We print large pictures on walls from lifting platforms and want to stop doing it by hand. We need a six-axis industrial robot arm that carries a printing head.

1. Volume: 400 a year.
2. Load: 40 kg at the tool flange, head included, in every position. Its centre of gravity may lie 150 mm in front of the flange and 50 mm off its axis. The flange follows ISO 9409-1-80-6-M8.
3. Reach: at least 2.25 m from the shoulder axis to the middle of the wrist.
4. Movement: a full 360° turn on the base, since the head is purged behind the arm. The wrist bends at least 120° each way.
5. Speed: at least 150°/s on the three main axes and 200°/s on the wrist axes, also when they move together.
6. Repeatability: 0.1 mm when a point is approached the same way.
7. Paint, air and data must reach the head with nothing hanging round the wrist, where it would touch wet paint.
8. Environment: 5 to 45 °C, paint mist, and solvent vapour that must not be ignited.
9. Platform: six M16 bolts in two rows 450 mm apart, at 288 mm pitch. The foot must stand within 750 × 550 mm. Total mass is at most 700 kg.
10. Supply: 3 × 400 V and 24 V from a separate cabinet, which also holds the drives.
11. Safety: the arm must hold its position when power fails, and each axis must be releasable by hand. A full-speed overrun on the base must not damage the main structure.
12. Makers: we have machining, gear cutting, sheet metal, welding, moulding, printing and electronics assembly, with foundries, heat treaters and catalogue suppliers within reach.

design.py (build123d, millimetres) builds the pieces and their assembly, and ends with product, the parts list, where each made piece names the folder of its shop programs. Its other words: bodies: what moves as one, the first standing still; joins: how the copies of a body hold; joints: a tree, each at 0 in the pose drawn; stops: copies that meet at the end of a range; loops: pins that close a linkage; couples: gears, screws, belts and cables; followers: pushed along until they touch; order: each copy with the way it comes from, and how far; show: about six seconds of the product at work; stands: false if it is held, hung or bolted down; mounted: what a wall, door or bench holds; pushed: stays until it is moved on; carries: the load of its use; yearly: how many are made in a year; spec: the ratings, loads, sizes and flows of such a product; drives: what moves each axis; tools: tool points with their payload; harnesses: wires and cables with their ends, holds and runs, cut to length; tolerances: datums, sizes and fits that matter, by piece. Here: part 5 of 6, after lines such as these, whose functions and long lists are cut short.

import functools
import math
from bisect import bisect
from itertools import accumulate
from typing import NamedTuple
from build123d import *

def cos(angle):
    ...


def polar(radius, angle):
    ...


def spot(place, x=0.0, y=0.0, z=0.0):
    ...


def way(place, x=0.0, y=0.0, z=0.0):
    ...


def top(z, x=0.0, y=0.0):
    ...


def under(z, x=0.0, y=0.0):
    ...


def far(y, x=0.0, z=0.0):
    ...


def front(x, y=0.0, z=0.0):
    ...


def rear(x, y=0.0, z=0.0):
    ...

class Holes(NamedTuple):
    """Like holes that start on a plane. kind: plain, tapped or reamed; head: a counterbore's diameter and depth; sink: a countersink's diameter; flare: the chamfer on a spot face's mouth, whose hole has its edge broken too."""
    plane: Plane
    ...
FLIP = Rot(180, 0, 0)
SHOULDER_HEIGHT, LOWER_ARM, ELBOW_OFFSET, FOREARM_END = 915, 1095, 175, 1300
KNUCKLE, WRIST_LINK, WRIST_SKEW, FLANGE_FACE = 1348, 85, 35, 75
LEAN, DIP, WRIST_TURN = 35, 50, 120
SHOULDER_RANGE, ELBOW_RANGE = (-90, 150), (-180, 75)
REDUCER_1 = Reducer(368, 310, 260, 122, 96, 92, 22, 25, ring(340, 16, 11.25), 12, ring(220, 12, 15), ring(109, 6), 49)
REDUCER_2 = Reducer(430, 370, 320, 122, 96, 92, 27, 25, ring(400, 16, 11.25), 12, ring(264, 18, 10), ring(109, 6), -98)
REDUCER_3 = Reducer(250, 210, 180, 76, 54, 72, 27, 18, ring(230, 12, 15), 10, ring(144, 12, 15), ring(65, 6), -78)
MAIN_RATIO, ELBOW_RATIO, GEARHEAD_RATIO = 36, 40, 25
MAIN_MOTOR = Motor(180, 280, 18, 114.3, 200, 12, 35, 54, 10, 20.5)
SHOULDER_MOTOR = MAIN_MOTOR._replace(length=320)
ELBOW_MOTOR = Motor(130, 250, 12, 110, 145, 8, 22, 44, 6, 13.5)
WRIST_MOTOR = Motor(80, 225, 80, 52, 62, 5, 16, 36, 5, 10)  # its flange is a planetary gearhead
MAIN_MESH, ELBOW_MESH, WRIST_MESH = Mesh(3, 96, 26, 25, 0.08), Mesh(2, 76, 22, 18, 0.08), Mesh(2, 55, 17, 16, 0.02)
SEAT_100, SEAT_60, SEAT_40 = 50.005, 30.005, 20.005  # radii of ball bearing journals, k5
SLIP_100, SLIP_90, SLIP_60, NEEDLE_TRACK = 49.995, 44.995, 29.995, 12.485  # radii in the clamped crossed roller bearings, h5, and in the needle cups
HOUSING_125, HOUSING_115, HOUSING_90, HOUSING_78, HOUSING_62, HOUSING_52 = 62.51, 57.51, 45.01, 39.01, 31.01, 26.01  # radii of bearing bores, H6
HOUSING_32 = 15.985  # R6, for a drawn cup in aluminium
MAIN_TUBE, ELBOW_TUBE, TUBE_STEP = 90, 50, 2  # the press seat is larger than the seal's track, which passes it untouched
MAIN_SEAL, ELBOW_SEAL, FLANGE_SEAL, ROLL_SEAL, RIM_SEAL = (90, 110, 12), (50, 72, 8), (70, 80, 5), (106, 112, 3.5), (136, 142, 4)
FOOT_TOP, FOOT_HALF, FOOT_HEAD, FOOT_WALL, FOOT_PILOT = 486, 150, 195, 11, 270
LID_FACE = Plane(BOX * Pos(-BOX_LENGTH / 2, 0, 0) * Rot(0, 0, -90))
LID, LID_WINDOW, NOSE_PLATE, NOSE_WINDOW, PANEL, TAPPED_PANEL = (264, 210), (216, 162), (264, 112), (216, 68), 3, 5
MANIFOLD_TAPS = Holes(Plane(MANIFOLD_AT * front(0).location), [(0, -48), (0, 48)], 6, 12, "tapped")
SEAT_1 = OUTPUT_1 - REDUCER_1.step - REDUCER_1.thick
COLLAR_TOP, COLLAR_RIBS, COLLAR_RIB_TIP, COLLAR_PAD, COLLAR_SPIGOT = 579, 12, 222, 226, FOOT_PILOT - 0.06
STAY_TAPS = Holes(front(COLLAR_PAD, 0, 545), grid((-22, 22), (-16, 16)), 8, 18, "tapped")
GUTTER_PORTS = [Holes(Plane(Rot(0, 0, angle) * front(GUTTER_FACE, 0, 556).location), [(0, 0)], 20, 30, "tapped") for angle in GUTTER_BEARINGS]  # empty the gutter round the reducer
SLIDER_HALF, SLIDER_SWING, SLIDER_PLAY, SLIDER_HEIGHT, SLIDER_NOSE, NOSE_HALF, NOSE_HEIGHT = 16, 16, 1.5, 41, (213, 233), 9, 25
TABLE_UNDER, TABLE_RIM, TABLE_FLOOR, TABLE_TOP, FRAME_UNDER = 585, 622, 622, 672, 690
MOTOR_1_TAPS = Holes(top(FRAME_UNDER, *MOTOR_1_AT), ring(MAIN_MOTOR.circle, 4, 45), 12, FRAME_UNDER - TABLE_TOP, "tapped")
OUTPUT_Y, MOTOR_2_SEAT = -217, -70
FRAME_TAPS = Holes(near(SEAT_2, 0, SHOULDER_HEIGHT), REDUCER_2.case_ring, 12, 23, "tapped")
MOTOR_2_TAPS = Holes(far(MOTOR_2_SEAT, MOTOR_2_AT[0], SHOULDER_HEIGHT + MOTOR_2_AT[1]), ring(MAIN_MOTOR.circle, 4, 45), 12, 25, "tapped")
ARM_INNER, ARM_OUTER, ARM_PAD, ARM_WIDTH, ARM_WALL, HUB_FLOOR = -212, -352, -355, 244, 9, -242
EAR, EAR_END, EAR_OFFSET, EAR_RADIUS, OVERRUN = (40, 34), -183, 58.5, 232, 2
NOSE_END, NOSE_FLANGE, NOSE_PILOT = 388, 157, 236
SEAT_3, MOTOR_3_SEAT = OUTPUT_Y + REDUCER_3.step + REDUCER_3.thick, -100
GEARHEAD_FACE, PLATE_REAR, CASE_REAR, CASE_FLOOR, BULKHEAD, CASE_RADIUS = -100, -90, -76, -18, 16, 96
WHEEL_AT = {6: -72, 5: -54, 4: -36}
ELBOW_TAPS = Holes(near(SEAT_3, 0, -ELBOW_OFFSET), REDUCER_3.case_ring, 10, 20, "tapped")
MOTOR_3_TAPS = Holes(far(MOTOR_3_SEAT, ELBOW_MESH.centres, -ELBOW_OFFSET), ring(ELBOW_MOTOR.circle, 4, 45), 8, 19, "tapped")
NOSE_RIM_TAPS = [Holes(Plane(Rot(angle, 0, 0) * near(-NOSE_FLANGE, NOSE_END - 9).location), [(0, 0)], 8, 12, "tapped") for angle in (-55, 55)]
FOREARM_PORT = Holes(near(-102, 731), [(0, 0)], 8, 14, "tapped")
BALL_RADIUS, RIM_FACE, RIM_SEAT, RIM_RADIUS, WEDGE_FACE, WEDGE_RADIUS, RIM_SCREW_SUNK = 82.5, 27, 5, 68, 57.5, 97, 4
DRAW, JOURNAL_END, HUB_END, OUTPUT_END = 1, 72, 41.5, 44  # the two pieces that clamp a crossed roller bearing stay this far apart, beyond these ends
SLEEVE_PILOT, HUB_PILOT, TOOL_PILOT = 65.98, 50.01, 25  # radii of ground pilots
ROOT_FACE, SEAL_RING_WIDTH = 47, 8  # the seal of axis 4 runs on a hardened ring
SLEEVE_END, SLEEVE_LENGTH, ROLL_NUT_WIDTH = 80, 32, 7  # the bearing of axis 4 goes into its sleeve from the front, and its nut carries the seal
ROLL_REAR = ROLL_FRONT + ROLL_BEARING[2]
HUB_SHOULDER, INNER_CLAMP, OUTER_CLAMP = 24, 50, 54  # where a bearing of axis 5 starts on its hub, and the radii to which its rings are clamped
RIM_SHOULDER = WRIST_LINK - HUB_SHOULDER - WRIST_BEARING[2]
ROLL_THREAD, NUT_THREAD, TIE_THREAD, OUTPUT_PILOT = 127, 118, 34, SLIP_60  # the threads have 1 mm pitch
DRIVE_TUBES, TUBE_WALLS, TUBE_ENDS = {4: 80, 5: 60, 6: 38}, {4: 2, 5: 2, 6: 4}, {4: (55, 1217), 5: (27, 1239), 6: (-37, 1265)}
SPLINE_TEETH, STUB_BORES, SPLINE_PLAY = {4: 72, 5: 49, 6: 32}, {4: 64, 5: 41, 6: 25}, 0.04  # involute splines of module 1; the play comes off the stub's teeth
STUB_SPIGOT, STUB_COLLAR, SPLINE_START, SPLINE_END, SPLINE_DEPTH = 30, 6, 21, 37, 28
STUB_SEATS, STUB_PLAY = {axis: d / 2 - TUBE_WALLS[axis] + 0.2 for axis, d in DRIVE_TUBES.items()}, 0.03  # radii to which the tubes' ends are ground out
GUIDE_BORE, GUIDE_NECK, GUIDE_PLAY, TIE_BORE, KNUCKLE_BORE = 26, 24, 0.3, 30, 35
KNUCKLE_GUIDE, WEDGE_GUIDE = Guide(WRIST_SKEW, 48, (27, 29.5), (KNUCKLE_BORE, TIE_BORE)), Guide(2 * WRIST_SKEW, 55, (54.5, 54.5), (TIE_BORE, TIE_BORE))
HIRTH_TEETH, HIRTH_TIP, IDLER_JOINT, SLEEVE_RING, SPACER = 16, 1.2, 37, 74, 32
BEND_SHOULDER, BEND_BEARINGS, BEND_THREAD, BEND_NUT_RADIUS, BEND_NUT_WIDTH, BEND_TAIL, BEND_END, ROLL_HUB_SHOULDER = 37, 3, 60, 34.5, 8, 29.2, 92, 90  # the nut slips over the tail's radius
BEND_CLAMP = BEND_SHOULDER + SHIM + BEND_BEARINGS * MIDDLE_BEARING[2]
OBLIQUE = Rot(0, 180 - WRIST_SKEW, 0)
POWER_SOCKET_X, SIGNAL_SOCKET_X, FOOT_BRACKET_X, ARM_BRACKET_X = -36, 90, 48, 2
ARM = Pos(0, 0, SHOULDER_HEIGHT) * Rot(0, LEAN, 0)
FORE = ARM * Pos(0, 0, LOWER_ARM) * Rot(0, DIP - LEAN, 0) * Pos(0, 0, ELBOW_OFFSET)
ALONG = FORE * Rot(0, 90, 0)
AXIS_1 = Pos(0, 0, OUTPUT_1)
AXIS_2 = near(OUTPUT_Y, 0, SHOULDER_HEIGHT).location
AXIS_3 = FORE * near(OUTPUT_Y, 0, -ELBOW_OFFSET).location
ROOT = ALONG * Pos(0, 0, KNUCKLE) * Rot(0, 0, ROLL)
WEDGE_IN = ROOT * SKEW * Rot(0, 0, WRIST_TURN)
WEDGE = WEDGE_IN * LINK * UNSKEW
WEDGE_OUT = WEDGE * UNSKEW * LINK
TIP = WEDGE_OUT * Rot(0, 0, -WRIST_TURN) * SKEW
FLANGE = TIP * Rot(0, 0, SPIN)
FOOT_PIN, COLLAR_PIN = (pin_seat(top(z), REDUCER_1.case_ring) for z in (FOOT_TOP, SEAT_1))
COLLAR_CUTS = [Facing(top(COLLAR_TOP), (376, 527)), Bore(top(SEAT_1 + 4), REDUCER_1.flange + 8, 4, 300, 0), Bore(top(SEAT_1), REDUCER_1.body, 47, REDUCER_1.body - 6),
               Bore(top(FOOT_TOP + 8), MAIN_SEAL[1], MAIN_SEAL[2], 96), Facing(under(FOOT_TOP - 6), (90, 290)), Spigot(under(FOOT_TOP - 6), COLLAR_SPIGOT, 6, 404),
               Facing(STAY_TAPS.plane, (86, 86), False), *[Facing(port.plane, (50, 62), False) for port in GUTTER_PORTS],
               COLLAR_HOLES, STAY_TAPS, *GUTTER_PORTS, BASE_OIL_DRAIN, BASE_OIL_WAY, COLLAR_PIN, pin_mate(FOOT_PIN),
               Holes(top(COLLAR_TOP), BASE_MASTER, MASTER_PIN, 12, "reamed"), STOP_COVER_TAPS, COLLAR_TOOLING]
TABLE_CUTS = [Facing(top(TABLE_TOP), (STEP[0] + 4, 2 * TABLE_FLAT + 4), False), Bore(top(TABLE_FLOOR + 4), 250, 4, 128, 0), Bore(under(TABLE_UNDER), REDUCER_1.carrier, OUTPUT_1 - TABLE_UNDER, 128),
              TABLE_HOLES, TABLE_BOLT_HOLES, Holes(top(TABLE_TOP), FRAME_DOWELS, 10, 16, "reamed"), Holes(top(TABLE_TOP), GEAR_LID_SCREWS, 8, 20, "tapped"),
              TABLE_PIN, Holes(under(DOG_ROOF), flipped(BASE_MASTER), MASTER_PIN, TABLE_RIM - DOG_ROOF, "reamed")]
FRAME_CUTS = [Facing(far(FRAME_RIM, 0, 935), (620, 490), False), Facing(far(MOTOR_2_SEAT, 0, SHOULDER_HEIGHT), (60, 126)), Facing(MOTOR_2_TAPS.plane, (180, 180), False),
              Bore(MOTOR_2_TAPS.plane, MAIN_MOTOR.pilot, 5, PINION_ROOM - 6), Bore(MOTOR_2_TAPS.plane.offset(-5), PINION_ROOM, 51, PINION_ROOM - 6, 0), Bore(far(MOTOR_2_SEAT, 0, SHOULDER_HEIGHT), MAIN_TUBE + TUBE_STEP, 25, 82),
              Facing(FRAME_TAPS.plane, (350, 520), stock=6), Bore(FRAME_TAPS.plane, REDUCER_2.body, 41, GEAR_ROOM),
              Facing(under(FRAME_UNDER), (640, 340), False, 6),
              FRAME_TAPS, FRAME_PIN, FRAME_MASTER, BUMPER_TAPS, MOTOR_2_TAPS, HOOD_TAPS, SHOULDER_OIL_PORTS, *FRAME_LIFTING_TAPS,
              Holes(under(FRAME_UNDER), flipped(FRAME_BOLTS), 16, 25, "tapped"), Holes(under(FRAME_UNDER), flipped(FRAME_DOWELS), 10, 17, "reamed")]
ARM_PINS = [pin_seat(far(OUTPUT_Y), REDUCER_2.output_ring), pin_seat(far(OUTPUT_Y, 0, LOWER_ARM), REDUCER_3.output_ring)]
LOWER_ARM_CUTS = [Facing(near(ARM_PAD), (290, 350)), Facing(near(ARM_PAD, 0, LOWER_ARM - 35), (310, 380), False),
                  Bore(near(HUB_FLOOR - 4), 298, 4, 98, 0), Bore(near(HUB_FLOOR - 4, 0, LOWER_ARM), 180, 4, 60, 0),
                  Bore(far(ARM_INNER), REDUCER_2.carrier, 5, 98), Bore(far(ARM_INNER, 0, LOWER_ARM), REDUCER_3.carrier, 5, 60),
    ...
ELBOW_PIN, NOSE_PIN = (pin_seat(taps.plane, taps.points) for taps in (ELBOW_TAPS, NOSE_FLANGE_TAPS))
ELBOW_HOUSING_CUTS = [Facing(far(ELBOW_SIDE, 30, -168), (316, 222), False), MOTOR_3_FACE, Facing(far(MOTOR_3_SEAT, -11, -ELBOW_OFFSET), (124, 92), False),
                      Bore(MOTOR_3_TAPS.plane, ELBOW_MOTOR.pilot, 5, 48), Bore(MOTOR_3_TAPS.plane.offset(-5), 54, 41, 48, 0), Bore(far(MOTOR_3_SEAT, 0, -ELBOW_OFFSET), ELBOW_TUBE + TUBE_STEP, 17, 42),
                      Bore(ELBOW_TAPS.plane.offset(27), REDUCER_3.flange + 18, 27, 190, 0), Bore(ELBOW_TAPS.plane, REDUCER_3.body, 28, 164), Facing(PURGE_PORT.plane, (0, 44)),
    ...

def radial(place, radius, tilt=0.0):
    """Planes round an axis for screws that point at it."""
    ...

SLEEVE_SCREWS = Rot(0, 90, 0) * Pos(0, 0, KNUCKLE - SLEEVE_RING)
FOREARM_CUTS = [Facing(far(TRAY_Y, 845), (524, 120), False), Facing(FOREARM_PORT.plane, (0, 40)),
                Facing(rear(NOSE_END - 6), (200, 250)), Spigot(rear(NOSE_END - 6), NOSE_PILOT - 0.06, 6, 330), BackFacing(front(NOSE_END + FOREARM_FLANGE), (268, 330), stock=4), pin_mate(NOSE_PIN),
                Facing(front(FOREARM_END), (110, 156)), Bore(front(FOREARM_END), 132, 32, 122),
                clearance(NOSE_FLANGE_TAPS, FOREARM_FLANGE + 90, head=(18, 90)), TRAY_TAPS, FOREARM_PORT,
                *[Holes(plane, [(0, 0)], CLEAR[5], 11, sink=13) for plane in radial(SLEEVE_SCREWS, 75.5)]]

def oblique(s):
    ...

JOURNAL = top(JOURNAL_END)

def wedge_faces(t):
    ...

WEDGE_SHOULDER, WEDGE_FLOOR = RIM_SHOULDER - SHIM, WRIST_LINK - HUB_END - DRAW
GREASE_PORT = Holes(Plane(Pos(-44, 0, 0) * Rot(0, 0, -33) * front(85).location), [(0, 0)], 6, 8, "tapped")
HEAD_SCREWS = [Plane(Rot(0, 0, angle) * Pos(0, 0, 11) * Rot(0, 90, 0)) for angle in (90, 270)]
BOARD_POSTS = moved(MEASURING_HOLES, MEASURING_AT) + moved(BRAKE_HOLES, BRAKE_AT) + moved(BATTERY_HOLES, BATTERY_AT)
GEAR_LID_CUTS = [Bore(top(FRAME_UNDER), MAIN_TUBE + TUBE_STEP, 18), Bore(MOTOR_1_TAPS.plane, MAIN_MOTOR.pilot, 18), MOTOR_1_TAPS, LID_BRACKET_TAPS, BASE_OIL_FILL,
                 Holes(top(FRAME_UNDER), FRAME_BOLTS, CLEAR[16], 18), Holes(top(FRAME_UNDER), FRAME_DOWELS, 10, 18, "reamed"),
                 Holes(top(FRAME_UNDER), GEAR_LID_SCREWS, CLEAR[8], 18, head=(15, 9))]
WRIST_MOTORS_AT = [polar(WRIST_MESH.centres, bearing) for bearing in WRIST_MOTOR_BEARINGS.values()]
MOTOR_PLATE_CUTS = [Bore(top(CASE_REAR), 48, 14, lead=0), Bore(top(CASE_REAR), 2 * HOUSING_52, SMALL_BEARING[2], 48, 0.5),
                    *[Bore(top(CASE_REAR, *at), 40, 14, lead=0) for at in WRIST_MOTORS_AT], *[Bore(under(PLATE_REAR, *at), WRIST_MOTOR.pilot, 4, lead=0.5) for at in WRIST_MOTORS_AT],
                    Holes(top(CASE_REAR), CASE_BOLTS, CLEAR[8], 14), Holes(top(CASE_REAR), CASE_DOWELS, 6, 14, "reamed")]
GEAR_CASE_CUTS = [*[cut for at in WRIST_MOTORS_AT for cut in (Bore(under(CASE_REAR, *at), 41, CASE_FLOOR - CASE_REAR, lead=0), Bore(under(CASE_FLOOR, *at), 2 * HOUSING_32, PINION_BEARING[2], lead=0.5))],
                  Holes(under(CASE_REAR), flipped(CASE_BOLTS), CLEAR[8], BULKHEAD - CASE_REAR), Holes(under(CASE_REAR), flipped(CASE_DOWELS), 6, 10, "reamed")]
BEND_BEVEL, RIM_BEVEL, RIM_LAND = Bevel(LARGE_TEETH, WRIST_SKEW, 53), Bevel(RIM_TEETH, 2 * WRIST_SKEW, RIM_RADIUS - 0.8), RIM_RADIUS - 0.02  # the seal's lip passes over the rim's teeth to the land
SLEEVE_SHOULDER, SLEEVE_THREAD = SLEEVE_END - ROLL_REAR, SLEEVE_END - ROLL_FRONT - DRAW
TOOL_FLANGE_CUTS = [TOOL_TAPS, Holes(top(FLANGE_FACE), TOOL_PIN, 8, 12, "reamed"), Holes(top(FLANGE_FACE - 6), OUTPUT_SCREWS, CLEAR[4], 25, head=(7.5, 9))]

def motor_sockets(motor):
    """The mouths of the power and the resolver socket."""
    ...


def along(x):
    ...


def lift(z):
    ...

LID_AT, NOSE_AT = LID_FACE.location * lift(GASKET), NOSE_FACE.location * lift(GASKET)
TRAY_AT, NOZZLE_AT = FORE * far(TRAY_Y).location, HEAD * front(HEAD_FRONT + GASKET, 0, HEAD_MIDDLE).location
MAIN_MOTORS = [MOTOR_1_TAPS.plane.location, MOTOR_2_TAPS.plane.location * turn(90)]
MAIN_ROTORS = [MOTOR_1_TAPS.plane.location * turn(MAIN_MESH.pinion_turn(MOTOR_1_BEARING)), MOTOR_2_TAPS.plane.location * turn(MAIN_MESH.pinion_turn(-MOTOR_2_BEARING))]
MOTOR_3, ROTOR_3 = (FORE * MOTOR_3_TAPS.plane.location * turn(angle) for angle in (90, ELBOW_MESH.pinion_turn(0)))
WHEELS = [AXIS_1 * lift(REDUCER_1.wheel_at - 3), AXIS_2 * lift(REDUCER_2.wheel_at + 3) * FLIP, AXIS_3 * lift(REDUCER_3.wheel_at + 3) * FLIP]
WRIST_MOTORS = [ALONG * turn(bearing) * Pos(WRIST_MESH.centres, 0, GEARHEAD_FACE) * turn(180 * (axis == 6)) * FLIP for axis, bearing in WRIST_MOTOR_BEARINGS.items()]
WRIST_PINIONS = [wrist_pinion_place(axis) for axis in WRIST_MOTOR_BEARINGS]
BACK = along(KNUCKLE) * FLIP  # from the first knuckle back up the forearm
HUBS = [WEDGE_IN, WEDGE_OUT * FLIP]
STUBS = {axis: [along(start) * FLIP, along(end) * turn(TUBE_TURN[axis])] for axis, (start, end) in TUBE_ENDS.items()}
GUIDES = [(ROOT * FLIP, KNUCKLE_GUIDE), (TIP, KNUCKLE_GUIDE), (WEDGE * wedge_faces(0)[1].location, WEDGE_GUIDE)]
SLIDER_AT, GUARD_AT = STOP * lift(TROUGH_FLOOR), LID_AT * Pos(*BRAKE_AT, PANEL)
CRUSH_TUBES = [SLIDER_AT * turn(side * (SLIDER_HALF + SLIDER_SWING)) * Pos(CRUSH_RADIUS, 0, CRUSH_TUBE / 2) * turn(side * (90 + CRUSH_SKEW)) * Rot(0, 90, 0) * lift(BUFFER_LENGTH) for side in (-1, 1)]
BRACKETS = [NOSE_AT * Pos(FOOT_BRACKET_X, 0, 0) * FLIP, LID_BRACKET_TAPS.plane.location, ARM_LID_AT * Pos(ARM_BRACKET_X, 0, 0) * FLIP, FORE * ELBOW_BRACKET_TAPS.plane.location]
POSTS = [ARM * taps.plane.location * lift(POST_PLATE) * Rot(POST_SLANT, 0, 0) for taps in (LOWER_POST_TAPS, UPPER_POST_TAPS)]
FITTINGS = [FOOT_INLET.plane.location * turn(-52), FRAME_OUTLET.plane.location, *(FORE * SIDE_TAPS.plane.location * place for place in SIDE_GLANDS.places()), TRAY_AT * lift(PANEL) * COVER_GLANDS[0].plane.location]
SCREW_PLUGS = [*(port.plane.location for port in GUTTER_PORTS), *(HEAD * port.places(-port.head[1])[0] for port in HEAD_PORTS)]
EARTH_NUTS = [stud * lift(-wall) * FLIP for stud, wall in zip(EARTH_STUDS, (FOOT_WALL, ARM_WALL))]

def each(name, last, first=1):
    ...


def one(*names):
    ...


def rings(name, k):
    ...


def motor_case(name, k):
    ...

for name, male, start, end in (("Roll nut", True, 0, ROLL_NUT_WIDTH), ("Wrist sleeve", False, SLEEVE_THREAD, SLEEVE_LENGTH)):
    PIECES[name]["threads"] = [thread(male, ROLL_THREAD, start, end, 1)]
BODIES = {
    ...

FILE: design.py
    "shoulder wheel": ["Main wheel-2", "Shoulder reducer input-1", *each("Wheel screw", 12, 7)],
    "shoulder rotor": ["Shoulder motor rotor-1", "Main pinion-2", "Pinion set screw-2"],
    "lower arm": [*one("Lower arm", "Shoulder reducer carrier", "Elbow reducer carrier", "Shoulder cap", "Shoulder cap gasket", "Elbow cap", "Arm lid", "Elbow shaft seal",
                       "Lower post plate", "Upper post plate", "Lower post", "Upper post"),
                  "Main shaft seal-2", *each("Shoulder output screw", 18), *each("Elbow output screw", 12), *each("Shoulder cap screw", 6), *each("Elbow cap screw", 2),
                  *each("Arm lid screw", 4), "Harness bracket-1", *each("Bracket screw", 6, 5), *each("Post screw", 4), "Hose holder-2", "Angled hose holder-1",
                  "Earth stud-2", "Earth nut-2", "Earth lock nut-2", "Elbow bumper-1", *each("Bumper screw", 4, 3), *each("Clocking pin", 6, 5), *each("Output washer", 42, 13), *each("Arm face screw", 3)],
    "elbow wheel": ["Elbow wheel-1", "Elbow reducer input-1", *each("Wheel screw", 18, 13)],
    "elbow rotor": ["Elbow motor rotor-1", "Elbow pinion-1", "Pinion set screw-3"],
    "upper arm": [*one("Elbow housing", "Elbow reducer case", "Elbow reducer O-ring", "Elbow cable tube", "Elbow side plate", "Motor hood", "Gear case", "Motor plate", "Forearm", "Purge valve",
                       "Process tray", "Process cover", "Wrist sleeve", "Roll nut", "Roll bearing outer ring", "Small bearing outer ring"),
                  *motor_case("Elbow", 1), *motor_case("Wrist", 1), *motor_case("Wrist", 2), *motor_case("Wrist", 3), *each("Elbow case screw", 12), *each("Elbow motor screw", 4),
                  *each("Side plate screw", 6), *each("Motor hood screw", 7), *one("Gear case dowel", "Gear case diamond pin"), *each("Gear case screw", 6), *each("Gearhead screw", 12),
                  *each("Pinion needle bearing", 3), *each("Large bearing outer ring", 2), *each("Forearm screw", 12), *each("Tray screw", 2), *each("Process cover screw", 6),
                  *each("Sleeve screw", 8), "Elbow harness bracket-1", *each("Bracket screw", 8, 7), *each("Blanking screw", 3), "Conduit fitting-2", *each("Conduit elbow", 3, 2), "Gland nut-1",
                  "Paint regulator-1", *each("Regulator screw", 4), *each("Process cover nut", 6), *each("Oil plug", 6, 5), *each("Clocking pin", 8, 7), *each("Motor flange", 3),
                  *each("Motor flange screw", 6), *one("Breather", "Roll shaft seal", "Bulkhead gland", "Liner gland", "Liner gland nut")],
    **{f"{name} pinion": [f"{name.title()} pinion-1", f"Gearhead output-{k}", f"Wrist set screw-{k}"] for k, name in enumerate(("roll", "bend", "spin"), 1)},
    **{f"{name} rotor": [f"Wrist motor rotor-{k}"] for k, name in enumerate(("roll", "bend", "spin"), 1)},
    "wrist root": [*one("Root segment", "Roll hub", "Outer drive tube", "Roll wheel", "Rim gear", "Roll bearing inner ring", "Wrist bearing outer ring", "Bearing nut"), *each("Outer spline stub", 2),
                   "Bearing spacer-1", *each("Large bearing inner ring", 2), *each("Middle bearing outer ring", 2), *each("Roll hub screw", 12), *each("Rim screw", 8), *each("Spring pin", 4),
                   *one("Seal ring", "Knuckle guide", "Knuckle O-ring", "Tie O-ring", "Bend spacer"), *each("Bend bearing outer ring", BEND_BEARINGS)],
    "bend wheel": [*one("Bend wheel", "Middle drive tube"), *each("Middle spline stub", 2), *each("Middle bearing inner ring", 2), "Small bearing outer ring-2"],
    "spin wheel": [*one("Spin wheel", "Inner drive tube"), *each("Inner spline stub", 2), *each("Small bearing inner ring", 2)],
    "middle shaft": [*one("Bend driver bevel", "Middle shim", "Bend nut", "Driver bearing outer ring"), *each("Bend bearing inner ring", BEND_BEARINGS), "Small bearing outer ring-3"],
    "inner shaft": [*one("Spin driver bevel", "Small shim", "Driver bearing inner ring"), "Small bearing inner ring-3"],
    "wrist wedge": [*one("Wedge", "Bend hub bevel", "Plain hub", "Grease nipple"), *each("Wrist bearing inner ring", 2), *each("Idler bearing outer ring", 4), *each("Hub screw", 24),
                    *each("Large shim", 2), *each("Rim shaft seal", 2), *each("Spring pin", 12, 5), "Wedge guide-1", *each("Tie O-ring", 4, 3)],
    **{f"{name} idler": [f"Knuckle idler bevel-{k}", f"Middle idler bevel-{k}", f"Idler tie-{k}", *each("Idler bearing inner ring", 2 * k, 2 * k - 1), *each("Small shim", 2 * k + 1, 2 * k)]
       for k, name in enumerate(("first", "second"), 1)},
    "wrist tip": [*one("Tip segment", "Nose ring", "Flange shaft seal", "Flange bearing outer ring"), "Rim gear-2", "Wrist bearing outer ring-2", "Bearing nut-2",
                  *each("Rim screw", 16, 9), *each("Nose ring screw", 8), "Knuckle guide-2", "Knuckle O-ring-2", "Tie O-ring-2"],
    "head": [*one("Tool flange", "Output bevel", "Flange bearing inner ring", "Tool diamond pin", "Head adapter", "Head shell", "Nozzle plate", "Print module"),
             *each("Flange screw", 8), *each("Adapter screw", 6), *each("Head screw", 2), *each("Nozzle plate screw", 4), *each("Print module screw", 4),
             "Middle shim-2", *each("Spring pin", 16, 13), *one("Nozzle gasket", "Head side screw"), "Liner gland-2", "Liner gland nut-2", *each("Screw plug", 4, 3)],
}

# Each ball bearing: what its outer ring slides into, with retaining compound, and what its inner ring is pressed on; the crossed roller bearings are only clamped
SEATS = {
    "Large": [("Gear case-1", "Roll wheel-1")] * 2,
    "Middle": [("Roll wheel-1", "Bend wheel-1")] * 2,
    "Bend": [("Root segment-1", "Bend driver bevel-1")] * BEND_BEARINGS,
    "Small": [("Motor plate-1", "Spin wheel-1"), ("Bend wheel-1", "Spin wheel-1"), ("Bend driver bevel-1", "Spin driver bevel-1")],
    "Driver": [("Bend driver bevel-1", "Spin driver bevel-1")],
    "Idler": [(hub, f"{idler} idler bevel-{k}") for k, hub in enumerate(one("Bend hub bevel", "Plain hub"), 1) for idler in ("Knuckle", "Middle")],
}
SHAFTS = {"Inner": "Spin", "Middle": "Bend", "Outer": "Roll"}
# Every screw and bearing nut is set with thread lock, which also seals the holes that run through
# The faces and press fits round the three oil rooms, and the hoods and lids without a gasket, get flange sealant; the wrist and its gear case are packed with grease
JOINS = [
    *[list(join) for name, seats in SEATS.items() for k, pair in enumerate(seats, 1) for join in zip(rings(name, k), pair, ("glue", "press"))],
    # A tube's rear spline is bonded into its wheel; the front one slides in the wrist, which takes up the length of the forearm
    *[[f"{name} spline stub-1", f"{wheel} wheel-1", "glue"] for name, wheel in SHAFTS.items()],
    *[[stub, f"{name} drive tube-1", "weld"] for name in SHAFTS for stub in each(f"{name} spline stub", 2)],
    *[[part, "Gear case-1", "press"] for part in each("Pinion needle bearing", 3)],
    *[[part, home, "press"] for part, home in zip(each("Clocking pin", 8), one("Foot", "Collar", "Turntable", "Frame", "Lower arm", "Lower arm", "Elbow housing", "Elbow housing"))],
    *[[part, home, "press"] for k, home in enumerate(one("Root segment", "Wedge", "Wedge", "Tool flange"), 1) for part in each("Spring pin", 4 * k, 4 * k - 3)],
    ["Roll shaft seal-1", "Roll nut-1", "press"], *[[part, "Wedge-1", "press"] for part in each("Rim shaft seal", 2)],
    *[[part, home, "press"] for part, home in (
        ("Main shaft seal-1", "Collar-1"), ("Main shaft seal-2", "Lower arm-1"), ("Elbow shaft seal-1", "Lower arm-1"), ("Flange shaft seal-1", "Nose ring-1"),
        ("Base cable tube-1", "Gear lid-1"), ("Shoulder cable tube-1", "Frame-1"), ("Elbow cable tube-1", "Elbow housing-1"), ("Tool diamond pin-1", "Tool flange-1"))],
    *[[part, "Turntable-1", "press"] for part in one("Frame dowel", "Frame diamond pin")],
    *[[part, "Gear case-1", "press"] for part in one("Gear case dowel", "Gear case diamond pin")],
    *[[part, "Foot lid-1", "press"] for part in each("Standoff", len(BOARD_POSTS))],
    ["Button membrane-1", "Foot lid-1", "glue"], ["Seal ring-1", "Root segment-1", "glue"],
    ["Bend nut-1", "Bend driver bevel-1", "glue"],  # thread lock, for the shaft turns both ways
    *[join for k in (1, 2) for join in ([f"Stop buffer-{k}", f"Crush tube-{k}", "glue"], [f"Crush tube-{k}", "Collar-1", "glue"])],
    # MIG fillet welds
    ["Stay rod-1", "Stay plate-1", "weld"], ["Stay rod-1", "Stay post-1", "weld"], ["Lower post-1", "Lower post plate-1", "weld"], ["Upper post-1", "Upper post plate-1", "weld"],
]


def seat(plane, d, fit="H7", zone=0.0, depth=2.5):
    """A bore or spigot that runs into the metal from its plane; zone: how true its axis stands."""
    return {"at": spot(plane.location, z=-depth), "d": d, "size": fit, **({"position": zone} if zone else {})}


def pin_holes(*hole_sets, zone=0.08):
    return [seat(Plane(place), holes.d, zone=zone, depth=4) for holes in hole_sets for place in holes.places()]


def reamed(features):
    return [feature for feature in features if isinstance(feature, Holes) and feature.kind == "reamed"]


def ground(*seats):
    """Radius and place of bearing seats, which are drawn in the middle of their bands."""
    return [seat(top(z), 2 * r, [-0.008, 0.008], depth=0) for r, z in seats]


def track(r, z, fit, ra=0.4):
    """A round face on which a seal runs."""
    return {**seat(top(z), 2 * r, fit, depth=0), "ra": ra}


def shoulders(*faces, band=0.05):
    """Radius and place of faces that lie in a bearing's clamping length."""
    return [{"at": [*polar(r, 8), z], "place": band} for r, z in faces]


def reducer_datums(face, pilot, d, pin):
    """The face on which a reducer seats, the bore that centres it, and its clocking pin."""
    return {"datums": [spot(face.location, 0, pin.points[0][0]), spot(pilot.location, 0, d / 2, -2.5), spot(pin.places(-4)[0], 0, pin.d / 2)]}


DATUMS = {"Lower arm": reducer_datums(far(OUTPUT_Y), far(ARM_INNER), REDUCER_2.carrier, ARM_PINS[0]),
          "Elbow housing": reducer_datums(ELBOW_TAPS.plane, ELBOW_TAPS.plane, REDUCER_3.body, ELBOW_PIN)}
ARM_ZONE = 0.2  # calibration takes up the error in the arm's length
ELBOW_ZONE = 0.09  # at the worst, this takes 0.07 of the 0.16 of backlash between elbow pinion and wheel
TOLERANCES = {name: {"general": "ISO 2768-mK", **DATUMS.get(name, {}), "features": features} for name, features in {
    "Foot": [seat(top(FOOT_TOP), FOOT_PILOT), *pin_holes(FOOT_PIN)],
    "Collar": [seat(under(FOOT_TOP - 6), COLLAR_SPIGOT, "h7"), seat(top(SEAT_1), REDUCER_1.body), seat(top(FOOT_TOP + 8), MAIN_SEAL[1], "H8", 0.1), *pin_holes(*reamed(COLLAR_CUTS))],
    "Turntable": [seat(under(TABLE_UNDER), REDUCER_1.carrier), *pin_holes(*reamed(TABLE_CUTS))],
    "Gear lid": [seat(top(FRAME_UNDER), MAIN_TUBE + TUBE_STEP, zone=0.08), seat(MOTOR_1_TAPS.plane, MAIN_MOTOR.pilot, zone=0.08), *pin_holes(*reamed(GEAR_LID_CUTS))],
    "Frame": [seat(FRAME_TAPS.plane, REDUCER_2.body, zone=0.08), seat(far(MOTOR_2_SEAT, 0, SHOULDER_HEIGHT), MAIN_TUBE + TUBE_STEP, zone=0.08), seat(MOTOR_2_TAPS.plane, MAIN_MOTOR.pilot, zone=0.08),
              *pin_holes(*reamed(FRAME_CUTS))],
    "Lower arm": [*[fit for z, unit, size in ((0, REDUCER_2, MAIN_SEAL), (LOWER_ARM, REDUCER_3, ELBOW_SEAL))
                    for fit in (seat(far(ARM_INNER, 0, z), unit.carrier, zone=ARM_ZONE), seat(far(OUTPUT_Y, 0, z), size[1], "H8", ARM_ZONE))], *pin_holes(*reamed(LOWER_ARM_CUTS), zone=0.15)],
    "Elbow housing": [seat(ELBOW_TAPS.plane, REDUCER_3.body, zone=ELBOW_ZONE), seat(far(MOTOR_3_SEAT, 0, -ELBOW_OFFSET), ELBOW_TUBE + TUBE_STEP, zone=ELBOW_ZONE),
                      seat(MOTOR_3_TAPS.plane, ELBOW_MOTOR.pilot, zone=ELBOW_ZONE), seat(front(NOSE_END), NOSE_PILOT, zone=0.1), seat(rear(BULKHEAD), 2 * HOUSING_125, "JS7", 0.1), *pin_holes(*reamed(ELBOW_HOUSING_CUTS))],
    "Forearm": [seat(rear(NOSE_END - 6), NOSE_PILOT - 0.06, "h7"), seat(front(FOREARM_END), 132, zone=0.2), *pin_holes(*reamed(FOREARM_CUTS), zone=0.1)],
    "Gear case": [seat(top(BULKHEAD), 2 * HOUSING_125, "JS6", 0.03), *[seat(under(CASE_FLOOR, *at), 2 * HOUSING_32, "JS6", 0.03) for at in WRIST_MOTORS_AT], *pin_holes(*reamed(GEAR_CASE_CUTS), zone=0.03)],
    "Motor plate": [seat(top(CASE_REAR), 2 * HOUSING_52, "JS6", 0.03), *[seat(under(PLATE_REAR, *at), WRIST_MOTOR.pilot, zone=0.03) for at in WRIST_MOTORS_AT],
                    *pin_holes(*reamed(MOTOR_PLATE_CUTS), zone=0.03)],
    "Motor flange": [seat(under(GEARHEAD_FACE), WRIST_MOTOR.pilot, zone=0.03), seat(top(PLATE_REAR + 3), WRIST_MOTOR.pilot - 0.02, "h7", 0.03, 2)],
    "Root segment": [seat(JOURNAL, 2 * SLIP_100, "h6"), seat(JOURNAL, 2 * HOUSING_78, "JS6"), seat(oblique(RIM_FACE), 2 * RIM_RADIUS), *shoulders((52, ROOT_FACE), (48.5, JOURNAL_END))],
    "Tip segment": [seat(top(54), 2 * HOUSING_90, "JS6"), seat(oblique(RIM_FACE), 2 * RIM_RADIUS), *shoulders((43, 41), (48, 54))],
    "Nose ring": [seat(top(62), FLANGE_SEAL[1], "H8"), *shoulders((42, 54), (48, 54.3))],
    "Wedge": [fit for face, shoulder in zip(wedge_faces(WEDGE_FACE), wedge_faces(WEDGE_SHOULDER)) for fit in (seat(face, RIM_SEAL[1], "H8"), seat(shoulder, 2 * HOUSING_90))],
    **{f"{name} cable tube": [seat(top(0), d + TUBE_STEP + 0.08, "h7"), seat(top(-100), d, "h9")] for name, d in (("Base", MAIN_TUBE), ("Shoulder", MAIN_TUBE), ("Elbow", ELBOW_TUBE))},
    "Roll wheel": ground((SEAT_100, 9), (HOUSING_78, -10)),
    "Bend wheel": ground((SEAT_60, -10), (HOUSING_52, -50)),
    "Spin wheel": ground((SEAT_40, -80), (SEAT_40, -50)),
    "Bend driver bevel": ground((SEAT_60, 52), (HOUSING_62, 27), (HOUSING_52, 65)),
    "Spin driver bevel": [*ground((SEAT_40, 45)), track(KNUCKLE_BORE / 2, 22, "H8")],
    **dict.fromkeys(("Bend hub bevel", "Plain hub"), [*ground((SLIP_90, 30), (HOUSING_62, 27), (HOUSING_62, 47)), *shoulders((48, HUB_SHOULDER), (43.5, HUB_END))]),
    "Rim gear": [track(RIM_LAND, 54, [-0.008, 0.008]), *ground((HOUSING_115, 56)), *shoulders((56, RIM_SHOULDER))],
    "Wrist sleeve": [*ground((HOUSING_125, 18), (SLEEVE_PILOT, 20)), *shoulders((61, SLEEVE_SHOULDER))],
    "Roll nut": [seat(top(ROLL_NUT_WIDTH), ROLL_SEAL[1], "H8", depth=2)],
    "Roll hub": [*ground((HUB_PILOT, ROLL_REAR + 2.5)), *shoulders((51.5, ROLL_REAR), (48.5, JOURNAL_END + DRAW), (38.2, ROLL_HUB_SHOULDER))],
    "Seal ring": [track(ROLL_SEAL[0] / 2, 2.5, "h8"), *ground((HUB_PILOT, 2.5)), *shoulders((51.5, 0), (51.5, SEAL_RING_WIDTH), band=0.01)],
    "Bearing spacer": shoulders((37.5, 0), (37.5, SPACER)),
    "Bend spacer": shoulders((37.5, 0), (37.5, ROLL_HUB_SHOULDER - BEND_CLAMP)),
    "Tool flange": [*ground((SLIP_60, 50)), seat(top(FLANGE_FACE), 2 * TOOL_PILOT), track(FLANGE_SEAL[0] / 2, 58, "h8"), *shoulders((28, OUTPUT_END + DRAW), (32, 54)), *pin_holes(*reamed(TOOL_FLANGE_CUTS))],
    "Output bevel": [*ground((OUTPUT_PILOT, 42)), track(KNUCKLE_BORE / 2, 22, "H8"), *shoulders((32, 40), (28, OUTPUT_END))],
    "Idler tie": [track(TIE_BORE / 2, 30, "H9", 0.8)],
    **{f"{name} drive tube": [seat(top(z), 2 * STUB_SEATS[axis], depth=depth) for z, depth in zip(TUBE_ENDS[axis], (-10, 10))] for name, axis in zip(SHAFTS, (6, 5, 4))},
    **{f"{name} spline stub": [seat(top(0), 2 * STUB_SEATS[axis] - STUB_PLAY, "js7", depth=10)] for name, axis in zip(SHAFTS, (6, 5, 4))}}.items()}


def hinge(name, on, moves, place, limits=None, sign=1):
    return {"name": name, "type": "hinge", "on": on, "moves": moves, "at": spot(place), "axis": way(place, z=sign), **({"range": list(limits)} if limits else {})}


# The ranges are the controller's; the stops of axes 1 to 3 lie 2 to 5 degrees beyond them
WRIST_RANGE = (-400, 400)  # for the hoses' sake, the controller holds the sum of axes 4 and 6 to this too
JOINTS = [
    hinge("axis 1", "base", "frame", AXIS_1, (-180, 180)),
    hinge("axis 2", "frame", "lower arm", AXIS_2, [limit - LEAN for limit in SHOULDER_RANGE], -1),
    hinge("axis 3", "lower arm", "upper arm", AXIS_3, [limit - DIP + LEAN for limit in ELBOW_RANGE], -1),
    hinge("axis 4", "upper arm", "wrist root", along(FOREARM_END), WRIST_RANGE),
    hinge("axis 5", "wrist root", "wrist wedge", WEDGE_IN, (-180 - WRIST_TURN, 180 - WRIST_TURN)),  # bends the wrist 140 degrees each way
    hinge("axis 5 twin", "wrist wedge", "wrist tip", WEDGE_OUT, (WRIST_TURN - 180, WRIST_TURN + 180)),
    hinge("axis 6", "wrist tip", "head", FLANGE * lift(FLANGE_FACE), WRIST_RANGE),
    hinge("stop slider", "base", "stop slider", SLIDER_AT, (-SLIDER_SWING, SLIDER_SWING)),
    hinge("base wheel", "frame", "base wheel", WHEELS[0]),
    hinge("base rotor", "frame", "base rotor", MAIN_ROTORS[0]),
    hinge("shoulder wheel", "frame", "shoulder wheel", WHEELS[1]),
    hinge("shoulder rotor", "frame", "shoulder rotor", MAIN_ROTORS[1]),
    hinge("elbow wheel", "upper arm", "elbow wheel", WHEELS[2]),
    hinge("elbow rotor", "upper arm", "elbow rotor", ROTOR_3),
    *[hinge(f"{name} {part}", "upper arm", f"{name} {part}", place * lift(GEARHEAD_FACE)) for name, place in zip(("roll", "bend", "spin"), WRIST_PINIONS) for part in ("pinion", "rotor")],
    hinge("bend wheel", "upper arm", "bend wheel", along(WHEEL_AT[5])),
    hinge("spin wheel", "upper arm", "spin wheel", along(WHEEL_AT[6])),
    hinge("middle shaft", "wrist root", "middle shaft", along(FOREARM_END)),
    hinge("inner shaft", "wrist root", "inner shaft", along(FOREARM_END)),
    hinge("first idler", "wrist root", "first idler", WEDGE_IN, WRIST_RANGE),
    hinge("second idler", "wrist tip", "second idler", WEDGE_OUT, WRIST_RANGE),
]
STOPS = [*[{"joint": "stop slider", "at": side * SLIDER_SWING, "between": ["Stop slider-1", f"Stop buffer-{k}"]} for k, side in enumerate((-1, 1), 1)],
         *[{"joint": joint["name"], "at": limit + side * overrun, "between": one(*pair)}
           for joint, overrun, pair in ((JOINTS[1], OVERRUN, ("Lower arm", "Shoulder bumper")), (JOINTS[2], 5, ("Elbow housing", "Elbow bumper"))) for side, limit in zip((-1, 1), joint["range"])]]
LOOPS = [{"between": pair, "at": spot(STUBS[axis][1], SPLINE_TEETH[axis] / 2, 0, (SPLINE_START + SPLINE_END) / 2), "axis": way(ALONG, z=1)}
         for axis, pair in ((5, ["middle shaft", "bend wheel"]), (6, ["inner shaft", "spin wheel"]))]


def couple(follows, drive, ratio, follower, driver, **more):
    return {"follows": follows, "drive": drive, "ratio": ratio, "between": [follower, driver], **more}


COUPLES = [
    couple("base wheel", "axis 1", -MAIN_RATIO, "Base reducer input-1", "Base reducer carrier-1", unit=True),
    couple("base rotor", "base wheel", -MAIN_MESH.ratio, "Main pinion-1", "Main wheel-1"),
    couple("shoulder wheel", "axis 2", -MAIN_RATIO, "Shoulder reducer input-1", "Shoulder reducer carrier-1", unit=True),
    couple("shoulder rotor", "shoulder wheel", -MAIN_MESH.ratio, "Main pinion-2", "Main wheel-2"),
    couple("elbow wheel", "axis 3", ELBOW_RATIO, "Elbow reducer input-1", "Elbow reducer carrier-1", unit=True),
    couple("elbow rotor", "elbow wheel", -ELBOW_MESH.ratio, "Elbow pinion-1", "Elbow wheel-1"),
    couple("axis 5 twin", "axis 5", -1, "Rim gear-2", "Rim gear-1"),
    couple("middle shaft", "axis 5", 1, "Bend driver bevel-1", "Bend hub bevel-1"),
    couple("second idler", "axis 6", 1, "Knuckle idler bevel-2", "Output bevel-1"),
    couple("first idler", "second idler", 1, "Middle idler bevel-1", "Middle idler bevel-2"),
    couple("inner shaft", "first idler", 1, "Spin driver bevel-1", "Knuckle idler bevel-1"),
    *[couple(f"{name} pinion", shaft, -WRIST_MESH.ratio, f"{name.title()} pinion-1", f"{name.title()} wheel-1") for name, shaft in (("roll", "axis 4"), ("bend", "bend wheel"), ("spin", "spin wheel"))],
    *[couple(f"{name} rotor", f"{name} pinion", GEARHEAD_RATIO, f"Wrist motor rotor-{k}", f"Gearhead output-{k}", unit=True) for k, name in enumerate(("roll", "bend", "spin"), 1)],
]
# "rated" is held without end at low speed; "speed" is the top speed, at 3880 rpm of motors 1 and 2, 4030 rpm of motor 3 and 3370 to 4850 rpm in the wrist
# At 80% efficiency, "rated" takes 58, 76 and 80% of the stall torque of motors 1 to 3, which leaves room for 45 C in closed castings
DRIVES = [
    {"joint": "axis 1", "by": ["Main motor stator-1", "Main motor rotor-1"], "rated": 1960, "peak": 4900, "speed": 175, "brake": True},
    {"joint": "axis 2", "by": ["Shoulder motor stator-1", "Shoulder motor rotor-1"], "rated": 3400, "peak": 7800, "speed": 175, "brake": True},
    {"joint": "axis 3", "by": ["Elbow motor stator-1", "Elbow motor rotor-1"], "rated": 1200, "peak": 3000, "speed": 175, "brake": True},
    {"joint": "axis 4", "by": ["Wrist motor stator-1", "Wrist motor rotor-1"], "rated": 160, "peak": 300, "speed": 250, "brake": True},
    {"joint": "axis 5", "by": ["Wrist motor stator-2", "Wrist motor rotor-2"], "rated": 155, "peak": 300, "speed": 250, "brake": True, "with": "axis 4"},
    {"joint": "axis 6", "by": ["Wrist motor stator-3", "Wrist motor rotor-3"], "rated": 68, "peak": 170, "speed": 360, "brake": True, "with": "axis 4"},
]


def put(copies, place=None, travel=0):
    """A step of assembly: the copies come in along the z axis of the place, from below it if the travel is negative."""
    step = {"put": [copies] if isinstance(copies, str) else copies}
    return {**step, "from": way(place, z=travel), "travel": abs(travel)} if place else step


def group(name, *steps):
    return {"group": name, "steps": list(steps)}


def reducer_group(name, axis, wheel, k):
    return group(f"{name.lower()} reducer", put(one(*(f"{name} reducer {part}" for part in ("case", "carrier", "input")))), put(f"{name} reducer O-ring-1", axis, -60),
                 *((put(wheel, WHEELS[k], 40), put(each("Wheel screw", 6 * k + 6, 6 * k + 1), WHEELS[k], 50)) if wheel else ()))


def motor_group(name, kind, pinion, rotor, grub):
    return group(f"{name} motor", put([*motor_case(kind, 1), f"{kind} motor rotor-1"]), put(pinion, rotor, -70), put(f"Pinion set screw-{grub}", rotor * Rot(0, 90, 0), 100))


def hub_steps(k, hub):
    """Each half of an idler has its bearing pressed on by the inner ring; the wrist hub takes both halves, then its rim gear."""
    at = HUBS[k - 1]
    return [group(f"rim {k}", put(f"Rim gear-{k}"), put(rings("Wrist", k), at, -40), put(f"Bearing nut-{k}", at, -40)),
            group(f"knuckle idler {k}", put(f"Knuckle idler bevel-{k}"), put(f"Small shim-{2 * k}", at, 30), put(rings("Idler", 2 * k - 1), at, 30)),
            group(f"middle idler {k}", put(f"Middle idler bevel-{k}"), put(f"Small shim-{2 * k + 1}", at, -30), put(rings("Idler", 2 * k), at, -30)),
            group(f"hub {k}", put(hub), put(f"@knuckle idler {k}", at, -50), put(f"@middle idler {k}", at, 50), put(f"Idler tie-{k}", at, -60), put(f"@rim {k}", at, 80), put(f"Large shim-{k}", at, 50))]


def guide_step(k):
    """A knuckle guide comes in through its segment's slanted face, and is pushed home in the bevel."""
    place = GUIDES[k - 1][0]
    return {"put": [f"@guide {k}"], "path": [[30 * v for v in way(place, z=-1)], [70 * v for v in way(place * OBLIQUE, z=1)]]}


FLOOR, FAR = Pos(), far(0).location
ORDER = [
    group("foot", put("Foot-1"), put("Bottom plate gasket-1", FLOOR, -30), put("Bottom plate-1", FLOOR, -30), put(each("Bottom plate screw", 12), FLOOR, -30)),
    put("@foot"), put("Clocking pin-1", FLOOR, 30), put("Earth stud-1", FAR, 40), *[{"put": [nut], "path": [[0, -60, 0], [200 * v for v in LID_FACE.z_dir]]} for nut in one("Earth nut", "Earth lock nut")],
    *[group(f"crush tube {k}", put(f"Crush tube-{k}"), put(f"Stop buffer-{k}", place, -20)) for k, place in enumerate(CRUSH_TUBES, 1)],
    group("collar", put("Collar-1"), put("Main shaft seal-1", FLOOR, 120), *[put(f"Screw plug-{k}", port.plane.location, 40) for k, port in enumerate(GUTTER_PORTS, 1)], put("Oil plug-2", FAR, 40),
          put("Clocking pin-2", FLOOR, 60), put("@crush tube 1", FLOOR, 60), put("@crush tube 2", FLOOR, 60), put("Stop slider-1", FLOOR, 60),
          put("Stop cover-1", FLOOR, 40), put(each("Stop cover screw", 4), FLOOR, 40)),
    put("@collar", FLOOR, 100),
    reducer_group("Base", AXIS_1, None, 0), put("@base reducer", FLOOR, 150), put(each("Base case screw", 16), FLOOR, 180),
    group("turntable", put("Turntable-1"), put(one("Frame dowel", "Frame diamond pin"), FLOOR, 40), put("Clocking pin-3", FLOOR, -30)),
    put("@turntable", FLOOR, 100), put(each("Output washer", 12), FLOOR, 90), put(each("Turntable screw", 12), FLOOR, 130),
    put("Main wheel-1", FLOOR, 80), put(each("Wheel screw", 6), FLOOR, 80),
    put("Gear lid-1", FLOOR, 60), put(each("Gear lid screw", 4), FLOOR, 60), put("Base cable tube-1", FLOOR, 240), put("Oil plug-1", FLOOR, 40),
    put("Axis harness bracket-1", FLOOR, 40), put(each("Bracket screw", 4, 3), FLOOR, 100),
    motor_group("base", "Main", "Main pinion-1", MAIN_ROTORS[0], 1), put("@base motor", FLOOR, 140), put(each("Main motor screw", 4), FLOOR, 320),

    reducer_group("Shoulder", AXIS_2, "Main wheel-2", 1), motor_group("shoulder", "Shoulder", "Main pinion-2", MAIN_ROTORS[1], 2),
    group("frame", put("Frame-1"), put("Clocking pin-4", FAR, -30), put("@shoulder reducer", FAR, -120), put(each("Shoulder case screw", 16), FAR, -90), put("Shoulder cable tube-1", FAR, 420), put(each("Oil plug", 4, 3), FAR, 280),
          put("@shoulder motor", FAR, 320), put(each("Main motor screw", 8, 5), FAR, 360), put("Shoulder bumper-1", FAR, -60), put(each("Bumper screw", 2), FAR, -70)),
    put("@frame", FLOOR, 320), put(each("Frame washer", 4), FLOOR, -40), put(each("Frame screw", 4), FLOOR, -92),

    *[group(f"{name.lower()} post", put(f"{name} post plate-1"), put(f"{name} post-1", place, 30)) for name, place in zip(("Lower", "Upper"), POSTS)],
    group("arm lid", put("Arm lid-1"), put("Harness bracket-1", BRACKETS[2], 20), put(each("Bracket screw", 6, 5), BRACKETS[2], 90)),

    group("lower arm", put("Lower arm-1"), put(["Main shaft seal-2", "Elbow shaft seal-1"], FAR, 40), put("Earth stud-2", FAR, 40),
          *[{"put": [nut], "path": [[0, -30, 0], [110 * v for v in way(ARM, z=-1)], [0, 90, 0]]} for nut in ("Earth nut-2", "Earth lock nut-2")],
          put("@lower post", ARM * Rot(0, -90, 0), 80), put("@upper post", ARM * Rot(0, -90, 0), 80), put(each("Post screw", 4), ARM * Rot(0, -90, 0), 24),
          put("Hose holder-2", POSTS[0], 30), put("Angled hose holder-1", POSTS[1], 30), put(each("Clocking pin", 6, 5), FAR, 30), put(each("Arm face screw", 3), FAR, -30),
          put("Elbow bumper-1", FAR, 30), put(each("Bumper screw", 4, 3), FAR, 70)),
    put("@lower arm", FAR, -100), put(each("Output washer", 30, 13), FAR, -130), put(each("Shoulder output screw", 18), FAR, -180),

    reducer_group("Elbow", AXIS_3, "Elbow wheel-1", 2), motor_group("elbow", "Elbow", "Elbow pinion-1", ROTOR_3, 3),
    group("motor plate", put("Motor plate-1"), put(rings("Small", 1), ALONG, 30)),
    *[group(f"{name.lower()} motor", put([*motor_case("Wrist", k), f"Wrist motor rotor-{k}", f"Gearhead output-{k}"]), put(f"Motor flange-{k}", ALONG, 50),
            put(each("Gearhead screw", 4 * k, 4 * k - 3), ALONG, 50), put(f"{name} pinion-1", ALONG, 40), put(f"Wrist set screw-{k}", WRIST_PINIONS[k - 1] * Rot(0, 90, 0), 60))
      for k, name in enumerate(("Roll", "Bend", "Spin"), 1)],
    group("wrist drive", put("Gear case-1"), put(one("Gear case dowel", "Gear case diamond pin"), ALONG, -30), put(each("Pinion needle bearing", 3), ALONG, -90),
          put(rings("Large", 1), ALONG, 40), put(rings("Large", 2), ALONG, 40), put("Roll wheel-1", ALONG, -140),
          put(rings("Middle", 2), ALONG, -110), put("Bearing spacer-1", ALONG, -110), put(rings("Middle", 1), ALONG, -90), put("Bend wheel-1", ALONG, -130),
          put(rings("Small", 2), ALONG, -60), put("Spin wheel-1", ALONG, -130), put("@motor plate", ALONG, -60),
          *[put(f"@{name} motor", ALONG, -100) for name in ("roll", "bend", "spin")], put(each("Motor flange screw", 6), ALONG, -260)),
    group("elbow", put("Elbow housing-1"), put("Clocking pin-7", FAR, -50), put("Clocking pin-8", ALONG, 30),
          put("@elbow reducer", FAR, -100), put(each("Elbow case screw", 12), FAR, -70), put("Elbow cable tube-1", FAR, 420), put(each("Oil plug", 6, 5), FAR, 290),
          put("Elbow harness bracket-1", FAR, 280), put(each("Bracket screw", 8, 7), FAR, 280), put("@elbow motor", FAR, 320), put(each("Elbow motor screw", 4), FAR, 290),
          put("@wrist drive", ALONG, -280), put(each("Gear case screw", 6), ALONG, -360), put("Purge valve-1", FAR, -70)),
    put("@elbow", FAR, 100), put(each("Output washer", 42, 31), FAR, -130), put(each("Elbow output screw", 12), FAR, -180),
    # The shafts are bonded in while they can be seen and propped; each then keeps the next within 2 mm of the axis, inside the lead-in of the front splines
    *[step for name in SHAFTS for step in (group(f"{name.lower()} drive shaft", put(f"{name} drive tube-1"), put(f"{name} spline stub-1", ALONG, -50), put(f"{name} spline stub-2", ALONG, 50)),
                                           put(f"@{name.lower()} drive shaft", ALONG, 1350))],
    put("Forearm-1", ALONG, 950), put(each("Forearm screw", 12), ALONG, 140), *[put(f"Blanking screw-{k}", FORE * port.plane.location, 30) for k, port in enumerate((FOREARM_PORT, *NOSE_RIM_TAPS), 1)],

    *hub_steps(1, "Bend hub bevel-1"), *hub_steps(2, "Plain hub-1"),
    group("sleeve", put("Wrist sleeve-1"), put(rings("Roll", 1), BACK, -40), put("Roll nut-1", BACK, -40), put("Roll shaft seal-1", BACK, -20)),
    group("drivers", put("Bend driver bevel-1"), put(rings("Small", 3), BACK, -70), put(rings("Driver", 1), BACK, -30), put("Small shim-1", BACK, -30), put("Spin driver bevel-1", BACK, -90),
          put("Middle shim-1", BACK, 70)),
    *[group(f"guide {k}", put(f"Knuckle guide-{k}"), put(f"Knuckle O-ring-{k}", place, 12), put(f"Tie O-ring-{k}", place * OBLIQUE, 12)) for k, (place, _) in enumerate(GUIDES[:2], 1)],
    group("wedge guide", put("Wedge guide-1"), *[put(f"Tie O-ring-{k}", hub, -12) for k, hub in enumerate(HUBS, 3)]),
    group("root", put("Root segment-1"), put("Seal ring-1", BACK, 30), put(rings("Bend", 1), BACK, 50), put(each("Spring pin", 4), BACK, 30),
          {"put": ["@drivers"], "path": [[55.5 * v for v in way(ROOT, z=1)], [140 * v for v in way(WEDGE_IN, z=1)]]}, *[put(rings("Bend", k), BACK, 60) for k in range(2, BEND_BEARINGS + 1)],
          put("Bend nut-1", BACK, 40), put("Bend spacer-1", BACK, 40), put("@sleeve", BACK, 60), put("Roll hub-1", BACK, 50), put(each("Roll hub screw", 12), BACK, 70), guide_step(1)),
    group("flange", put("Tool flange-1"), put(each("Spring pin", 16, 13), TIP, -30)), group("output", put("Output bevel-1"), put("Middle shim-2", TIP, 20)),
    group("tip", put("Tip segment-1"), put(rings("Flange", 1), TIP, 30), put("Nose ring-1", TIP, 20), put(each("Nose ring screw", 8), TIP, 30), put("Flange shaft seal-1", TIP, 20),
          put("@flange", TIP, 40), put("@output", TIP, -130), put(each("Flange screw", 8), TIP, 50), put("Tool diamond pin-1", TIP, 20), guide_step(2)),
    group("wrist", put("Wedge-1"), put("Grease nipple-1", WEDGE * GREASE_PORT.plane.location, 20),
          {**put("@wedge guide", HUBS[0], -80), "turn": {"at": spot(WEDGE, -WEDGE_GUIDE.radius / cos(WRIST_SKEW)), "axis": way(WEDGE, y=1), "angle": 60}},
          *[step for k, at in enumerate(HUBS, 1) for step in (put(f"Rim shaft seal-{k}", at, -20), put(each("Spring pin", 4 * k + 4, 4 * k + 1), at, -40), put(f"@hub {k}", at, -70),
                                                              put(each("Hub screw", 12 * k, 12 * k - 11), at, -60))],
          put("@root", HUBS[0], -60), put("@tip", HUBS[1], -60),
          *[put(f"Rim screw-{8 * k + n}", segment * plane.location, 21) for k, segment in enumerate((ROOT * FLIP, TIP)) for n, plane in enumerate(radial(OBLIQUE, 0, 10), 1)]),
    put("@wrist", ALONG, 80), *[put(f"Sleeve screw-{n}", FORE * plane.location, 25) for n, plane in enumerate(radial(SLEEVE_SCREWS, 0), 1)],
    group("adapter", put("Head adapter-1"), put("Liner gland-2", FLANGE, -100), put("Liner gland nut-2", FLANGE, 20)),
    group("head shell", put("Head shell-1"), *[put(f"Screw plug-{k}", SCREW_PLUGS[k - 1], 30) for k in (3, 4)], put("Head side screw-1", FAR, -30)),
    put("@adapter", FLANGE, 30), put(each("Adapter screw", 6), FLANGE, 100), put("@head shell", FLANGE, 70),
    *[put(f"Head screw-{n}", FLANGE * plane.location, 50) for n, plane in enumerate(HEAD_SCREWS, 1)],
    put("Process tray-1", FAR, 60), put(each("Tray screw", 2), FAR, 30), put("Paint regulator-1", FAR, 30), put(each("Regulator screw", 4), FAR, 70),

    group("stay", put("Stay plate-1"), put("Stay rod-1", STAY_TAPS.plane.location, 30), put("Stay post-1", STAY_TAPS.plane.location, 30), put("Hose holder-1", FAR, 30)),
    put("@stay", STAY_TAPS.plane.location, 100), put(each("Stay screw", 4), STAY_TAPS.plane.location, 40),
    put("Multi coupler-1", MANIFOLD_TAPS.plane.location, 60), put(each("Coupler screw", 2), MANIFOLD_TAPS.plane.location, 18), put("Conduit elbow-1", FAR, 40), put(each("Purge fitting", 2), FAR, 30),
    group("connector plate", put("Connector plate-1"), put(one("Power socket", "Signal socket"), NOSE_AT, 40), put(each("Socket screw", 8), NOSE_AT, 40),
          put("Foot harness bracket-1", NOSE_AT, -30), put(each("Bracket screw", 2), NOSE_AT, -90)),
    put("Connector plate gasket-1", NOSE_AT, 20), put("@connector plate", NOSE_AT, 260), put(each("Connector plate screw", 6), NOSE_AT, 50),
    group("foot lid", put("Foot lid-1"), put(each("Standoff", len(BOARD_POSTS)), LID_AT, 20), put("Button membrane-1", LID_AT, -20),
          put(one("Measuring board", "Brake release board", "Backup battery"), LID_AT, -30), put(each("Board screw", len(BOARD_POSTS)), LID_AT, -40)),
    put("Foot lid gasket-1", LID_AT, 20), put("@foot lid", LID_AT, 50), put(each("Foot lid screw", 6), LID_AT, 30), put("Button guard-1", LID_AT, 20), put(each("Button guard screw", 2), LID_AT, 20),
    group("frame hood", put("Frame hood-1"), put("Conduit fitting-1", FAR, 30)), put("@frame hood", FAR, 120), put(each("Frame hood screw", 9), FAR, 140),
    put("@arm lid", FAR, 100), put(each("Arm lid screw", 4), FAR, 30),
    put("Shoulder cap gasket-1", FAR, -20), put("Shoulder cap-1", FAR, -20), put(each("Shoulder cap screw", 6), FAR, -30), put("Elbow cap-1", FAR, -30), put(each("Elbow cap screw", 2), FAR, -50),
    put("Motor hood-1", ALONG, -120), put(each("Motor hood screw", 7), ALONG, -140), put("Breather-1", ALONG, -30),
    group("side plate", put("Elbow side plate-1"), put(each("Conduit elbow", 3, 2), FAR, 30), put("Bulkhead gland-1", FAR, 30)),
    put("@side plate", FAR, 30), put(each("Side plate screw", 6), FAR, 30),
    group("process cover", put("Process cover-1"), put("Conduit fitting-2", FITTINGS[5], 30), put("Gland nut-1", FITTINGS[5], -30),
          put("Liner gland-1", FITTINGS[5], 30), put("Liner gland nut-1", FITTINGS[5], -30)),
    put("@process cover", FAR, 110), put(each("Process cover screw", 6), FAR, 120),
    *[{"put": each("Process cover nut", k + 2, k), "path": [[0, -9, 0], [70 * v for v in way(FORE, z=side)]]} for k, side in ((1, -1), (4, 1))],
    group("print module", put("Nozzle plate-1"), put("Nozzle gasket-1", NOZZLE_AT, -20), put("Print module-1", NOZZLE_AT, -30), put(each("Print module screw", 4), NOZZLE_AT, 30)),
    put("@print module", NOZZLE_AT, 110), put(each("Nozzle plate screw", 4), NOZZLE_AT, 30),
]


# Supply, from the controller's cabinet, which holds the drives and the two-channel stop circuit:
#   3 x 400 V for each motor, by the power socket: 11 A on axis 1, 18 A on axis 2, 7.5 A on axis 3, 2.6 A on axes 4 to 6
#   24 V 3.6 A for the brakes, by the power socket and the brake release board with its 5 A fuses; a stop drops RELEASE, and all brakes close;
#     by hand, a brake opens only while its own button and the enabling button are both held
#   24 V 0.3 A for the measuring board, by the signal socket; the board feeds the resolvers with 7 V and reads them, and its battery gives 3.6 V
#   The six windings' PTC thermistors lie in series, by the resolver cables and the signal socket, on the cabinet's tripping relay, which stops the drives
#   24 V 1 A, data, paint and air for the print module, by the multi-coupler
#   Purge air comes in at the foot, passes every motor by the cable tubes and leaves by the elbow's relief valve; the cabinet flushes the robot first,
#     and gives power only while the foot's second fitting shows overpressure
#   Earth goes to a stud in the foot, to one in the lower arm, and by the motors' flanges to the frame and the upper arm
MOTOR_LEADS = {1: (4, 11), 2: (4, 18), 3: (1.5, 7.5), 4: (0.75, 2.6), 5: (0.75, 2.6), 6: (0.75, 2.6)}  # mm2, A
MOTOR_TAILS = {1: (145, 115), 2: (95, 100), 3: (110, 120), 4: (100, 105), 5: (100, 105), 6: (100, 105)}
BRAKE_AMPS = {1: 1, 2: 1, 3: 0.7, 4: 0.3, 5: 0.3, 6: 0.3}
PHASES = {"U": "black", "V": "brown", "W": "grey", "PE": "green-yellow"}
LINK_NETS, BRAKE_SUPPLY_NETS = ["+24V", "GND", "TX_P", "TX_N", "RX_N", "RX_P", "PTC0", "PTC6"], ["+24V", "RELEASE", "GND"]
CORE_COLOURS = ["red", "blue", "white", "brown", "green", "yellow", "grey", "violet"]


def resolver_nets(axis):
    return [f"{pair}_{side}" for pair in (f"EXC{(axis + 1) // 2}", f"SIN{axis}", f"COS{axis}") for side in "PN"]


def thermistor_nets(axis):
    return [f"PTC{axis - 1}", f"PTC{axis}"]


def end(copy, by, mouth, **more):
    return {"on": copy, "by": by, "at": spot(mouth), "out": way(mouth, z=1), "row": way(mouth, x=1), **more}


def earth_ring(k, *out):
    return {"on": f"Earth stud-{k}", "by": "ring M6", "at": spot(EARTH_NUTS[k - 1], z=5.2), "out": way(EARTH_NUTS[k - 1], *out), "row": way(EARTH_NUTS[k - 1], z=1)}


def stop(place, at, heading, **more):
    """A hold or a breakout."""
    return {"at": spot(place, *at), "along": way(place, *heading), **more}


def tied(*run):
    return {"via": list(run), "cover": "ties"}


def sleeved(*run):
    """Across a joint the cores lie loose in a sleeve, 350 mm or more along the axis, and are tied with the joint in the middle of its range: about 360 degrees a metre at most."""
    return {"via": list(run), "cover": "sleeve"}


def conduit(*run, bore=45):
    return {"via": list(run), "cover": f"conduit {bore}"}


def via(place, *points):
    return [spot(place, *point) for point in points]


MOTORS = {1: ("Main motor stator-1", MAIN_MOTORS[0], MAIN_MOTOR), 2: ("Shoulder motor stator-1", MAIN_MOTORS[1], SHOULDER_MOTOR), 3: ("Elbow motor stator-1", MOTOR_3, ELBOW_MOTOR),
          **{3 + k: (f"Wrist motor stator-{k}", place, WRIST_MOTOR) for k, place in enumerate(WRIST_MOTORS, 1)}}
POWER_BACK, SIGNAL_BACK = NOSE_AT * Pos(POWER_SOCKET_X, 0, TAPPED_PANEL - 16) * FLIP, NOSE_AT * Pos(SIGNAL_SOCKET_X, 0, TAPPED_PANEL - 14) * FLIP
MOTOR_HARNESS = {
    "name": "Motors", "after": "@connector plate",
    "ends": {
        "supply": end("Power socket-1", "ferrule", POWER_BACK, pins={f"{phase}{axis}": spot(POWER_BACK, 7 * axis - 24.5, 7 * k - 10.5) for axis in MOTORS for k, phase in enumerate(PHASES)}
                      | {"PE": spot(POWER_BACK, 24.5, 10.5)}),
        "earth": earth_ring(2, 0, -1),
        "brakes": {"board": "Brake release board-1", "ref": "J2"},
        **{f"input{axis}": {"board": "Measuring board-1", "ref": f"J{axis}", "keyed": "numbered sleeves"} for axis in MOTORS},
        **{f"power{axis}": end(copy, "Mini-Fit 2x2" if motor is WRIST_MOTOR else "Mega-Fit 2x2", place * motor_sockets(motor)[0], **({"mm2": 4} if motor in (MAIN_MOTOR, SHOULDER_MOTOR) else {}))
           for axis, (copy, place, motor) in MOTORS.items()},
        **{f"signal{axis}": end(copy, "Micro-Fit 2x6", place * motor_sockets(motor)[1]) for axis, (copy, place, motor) in MOTORS.items()}},
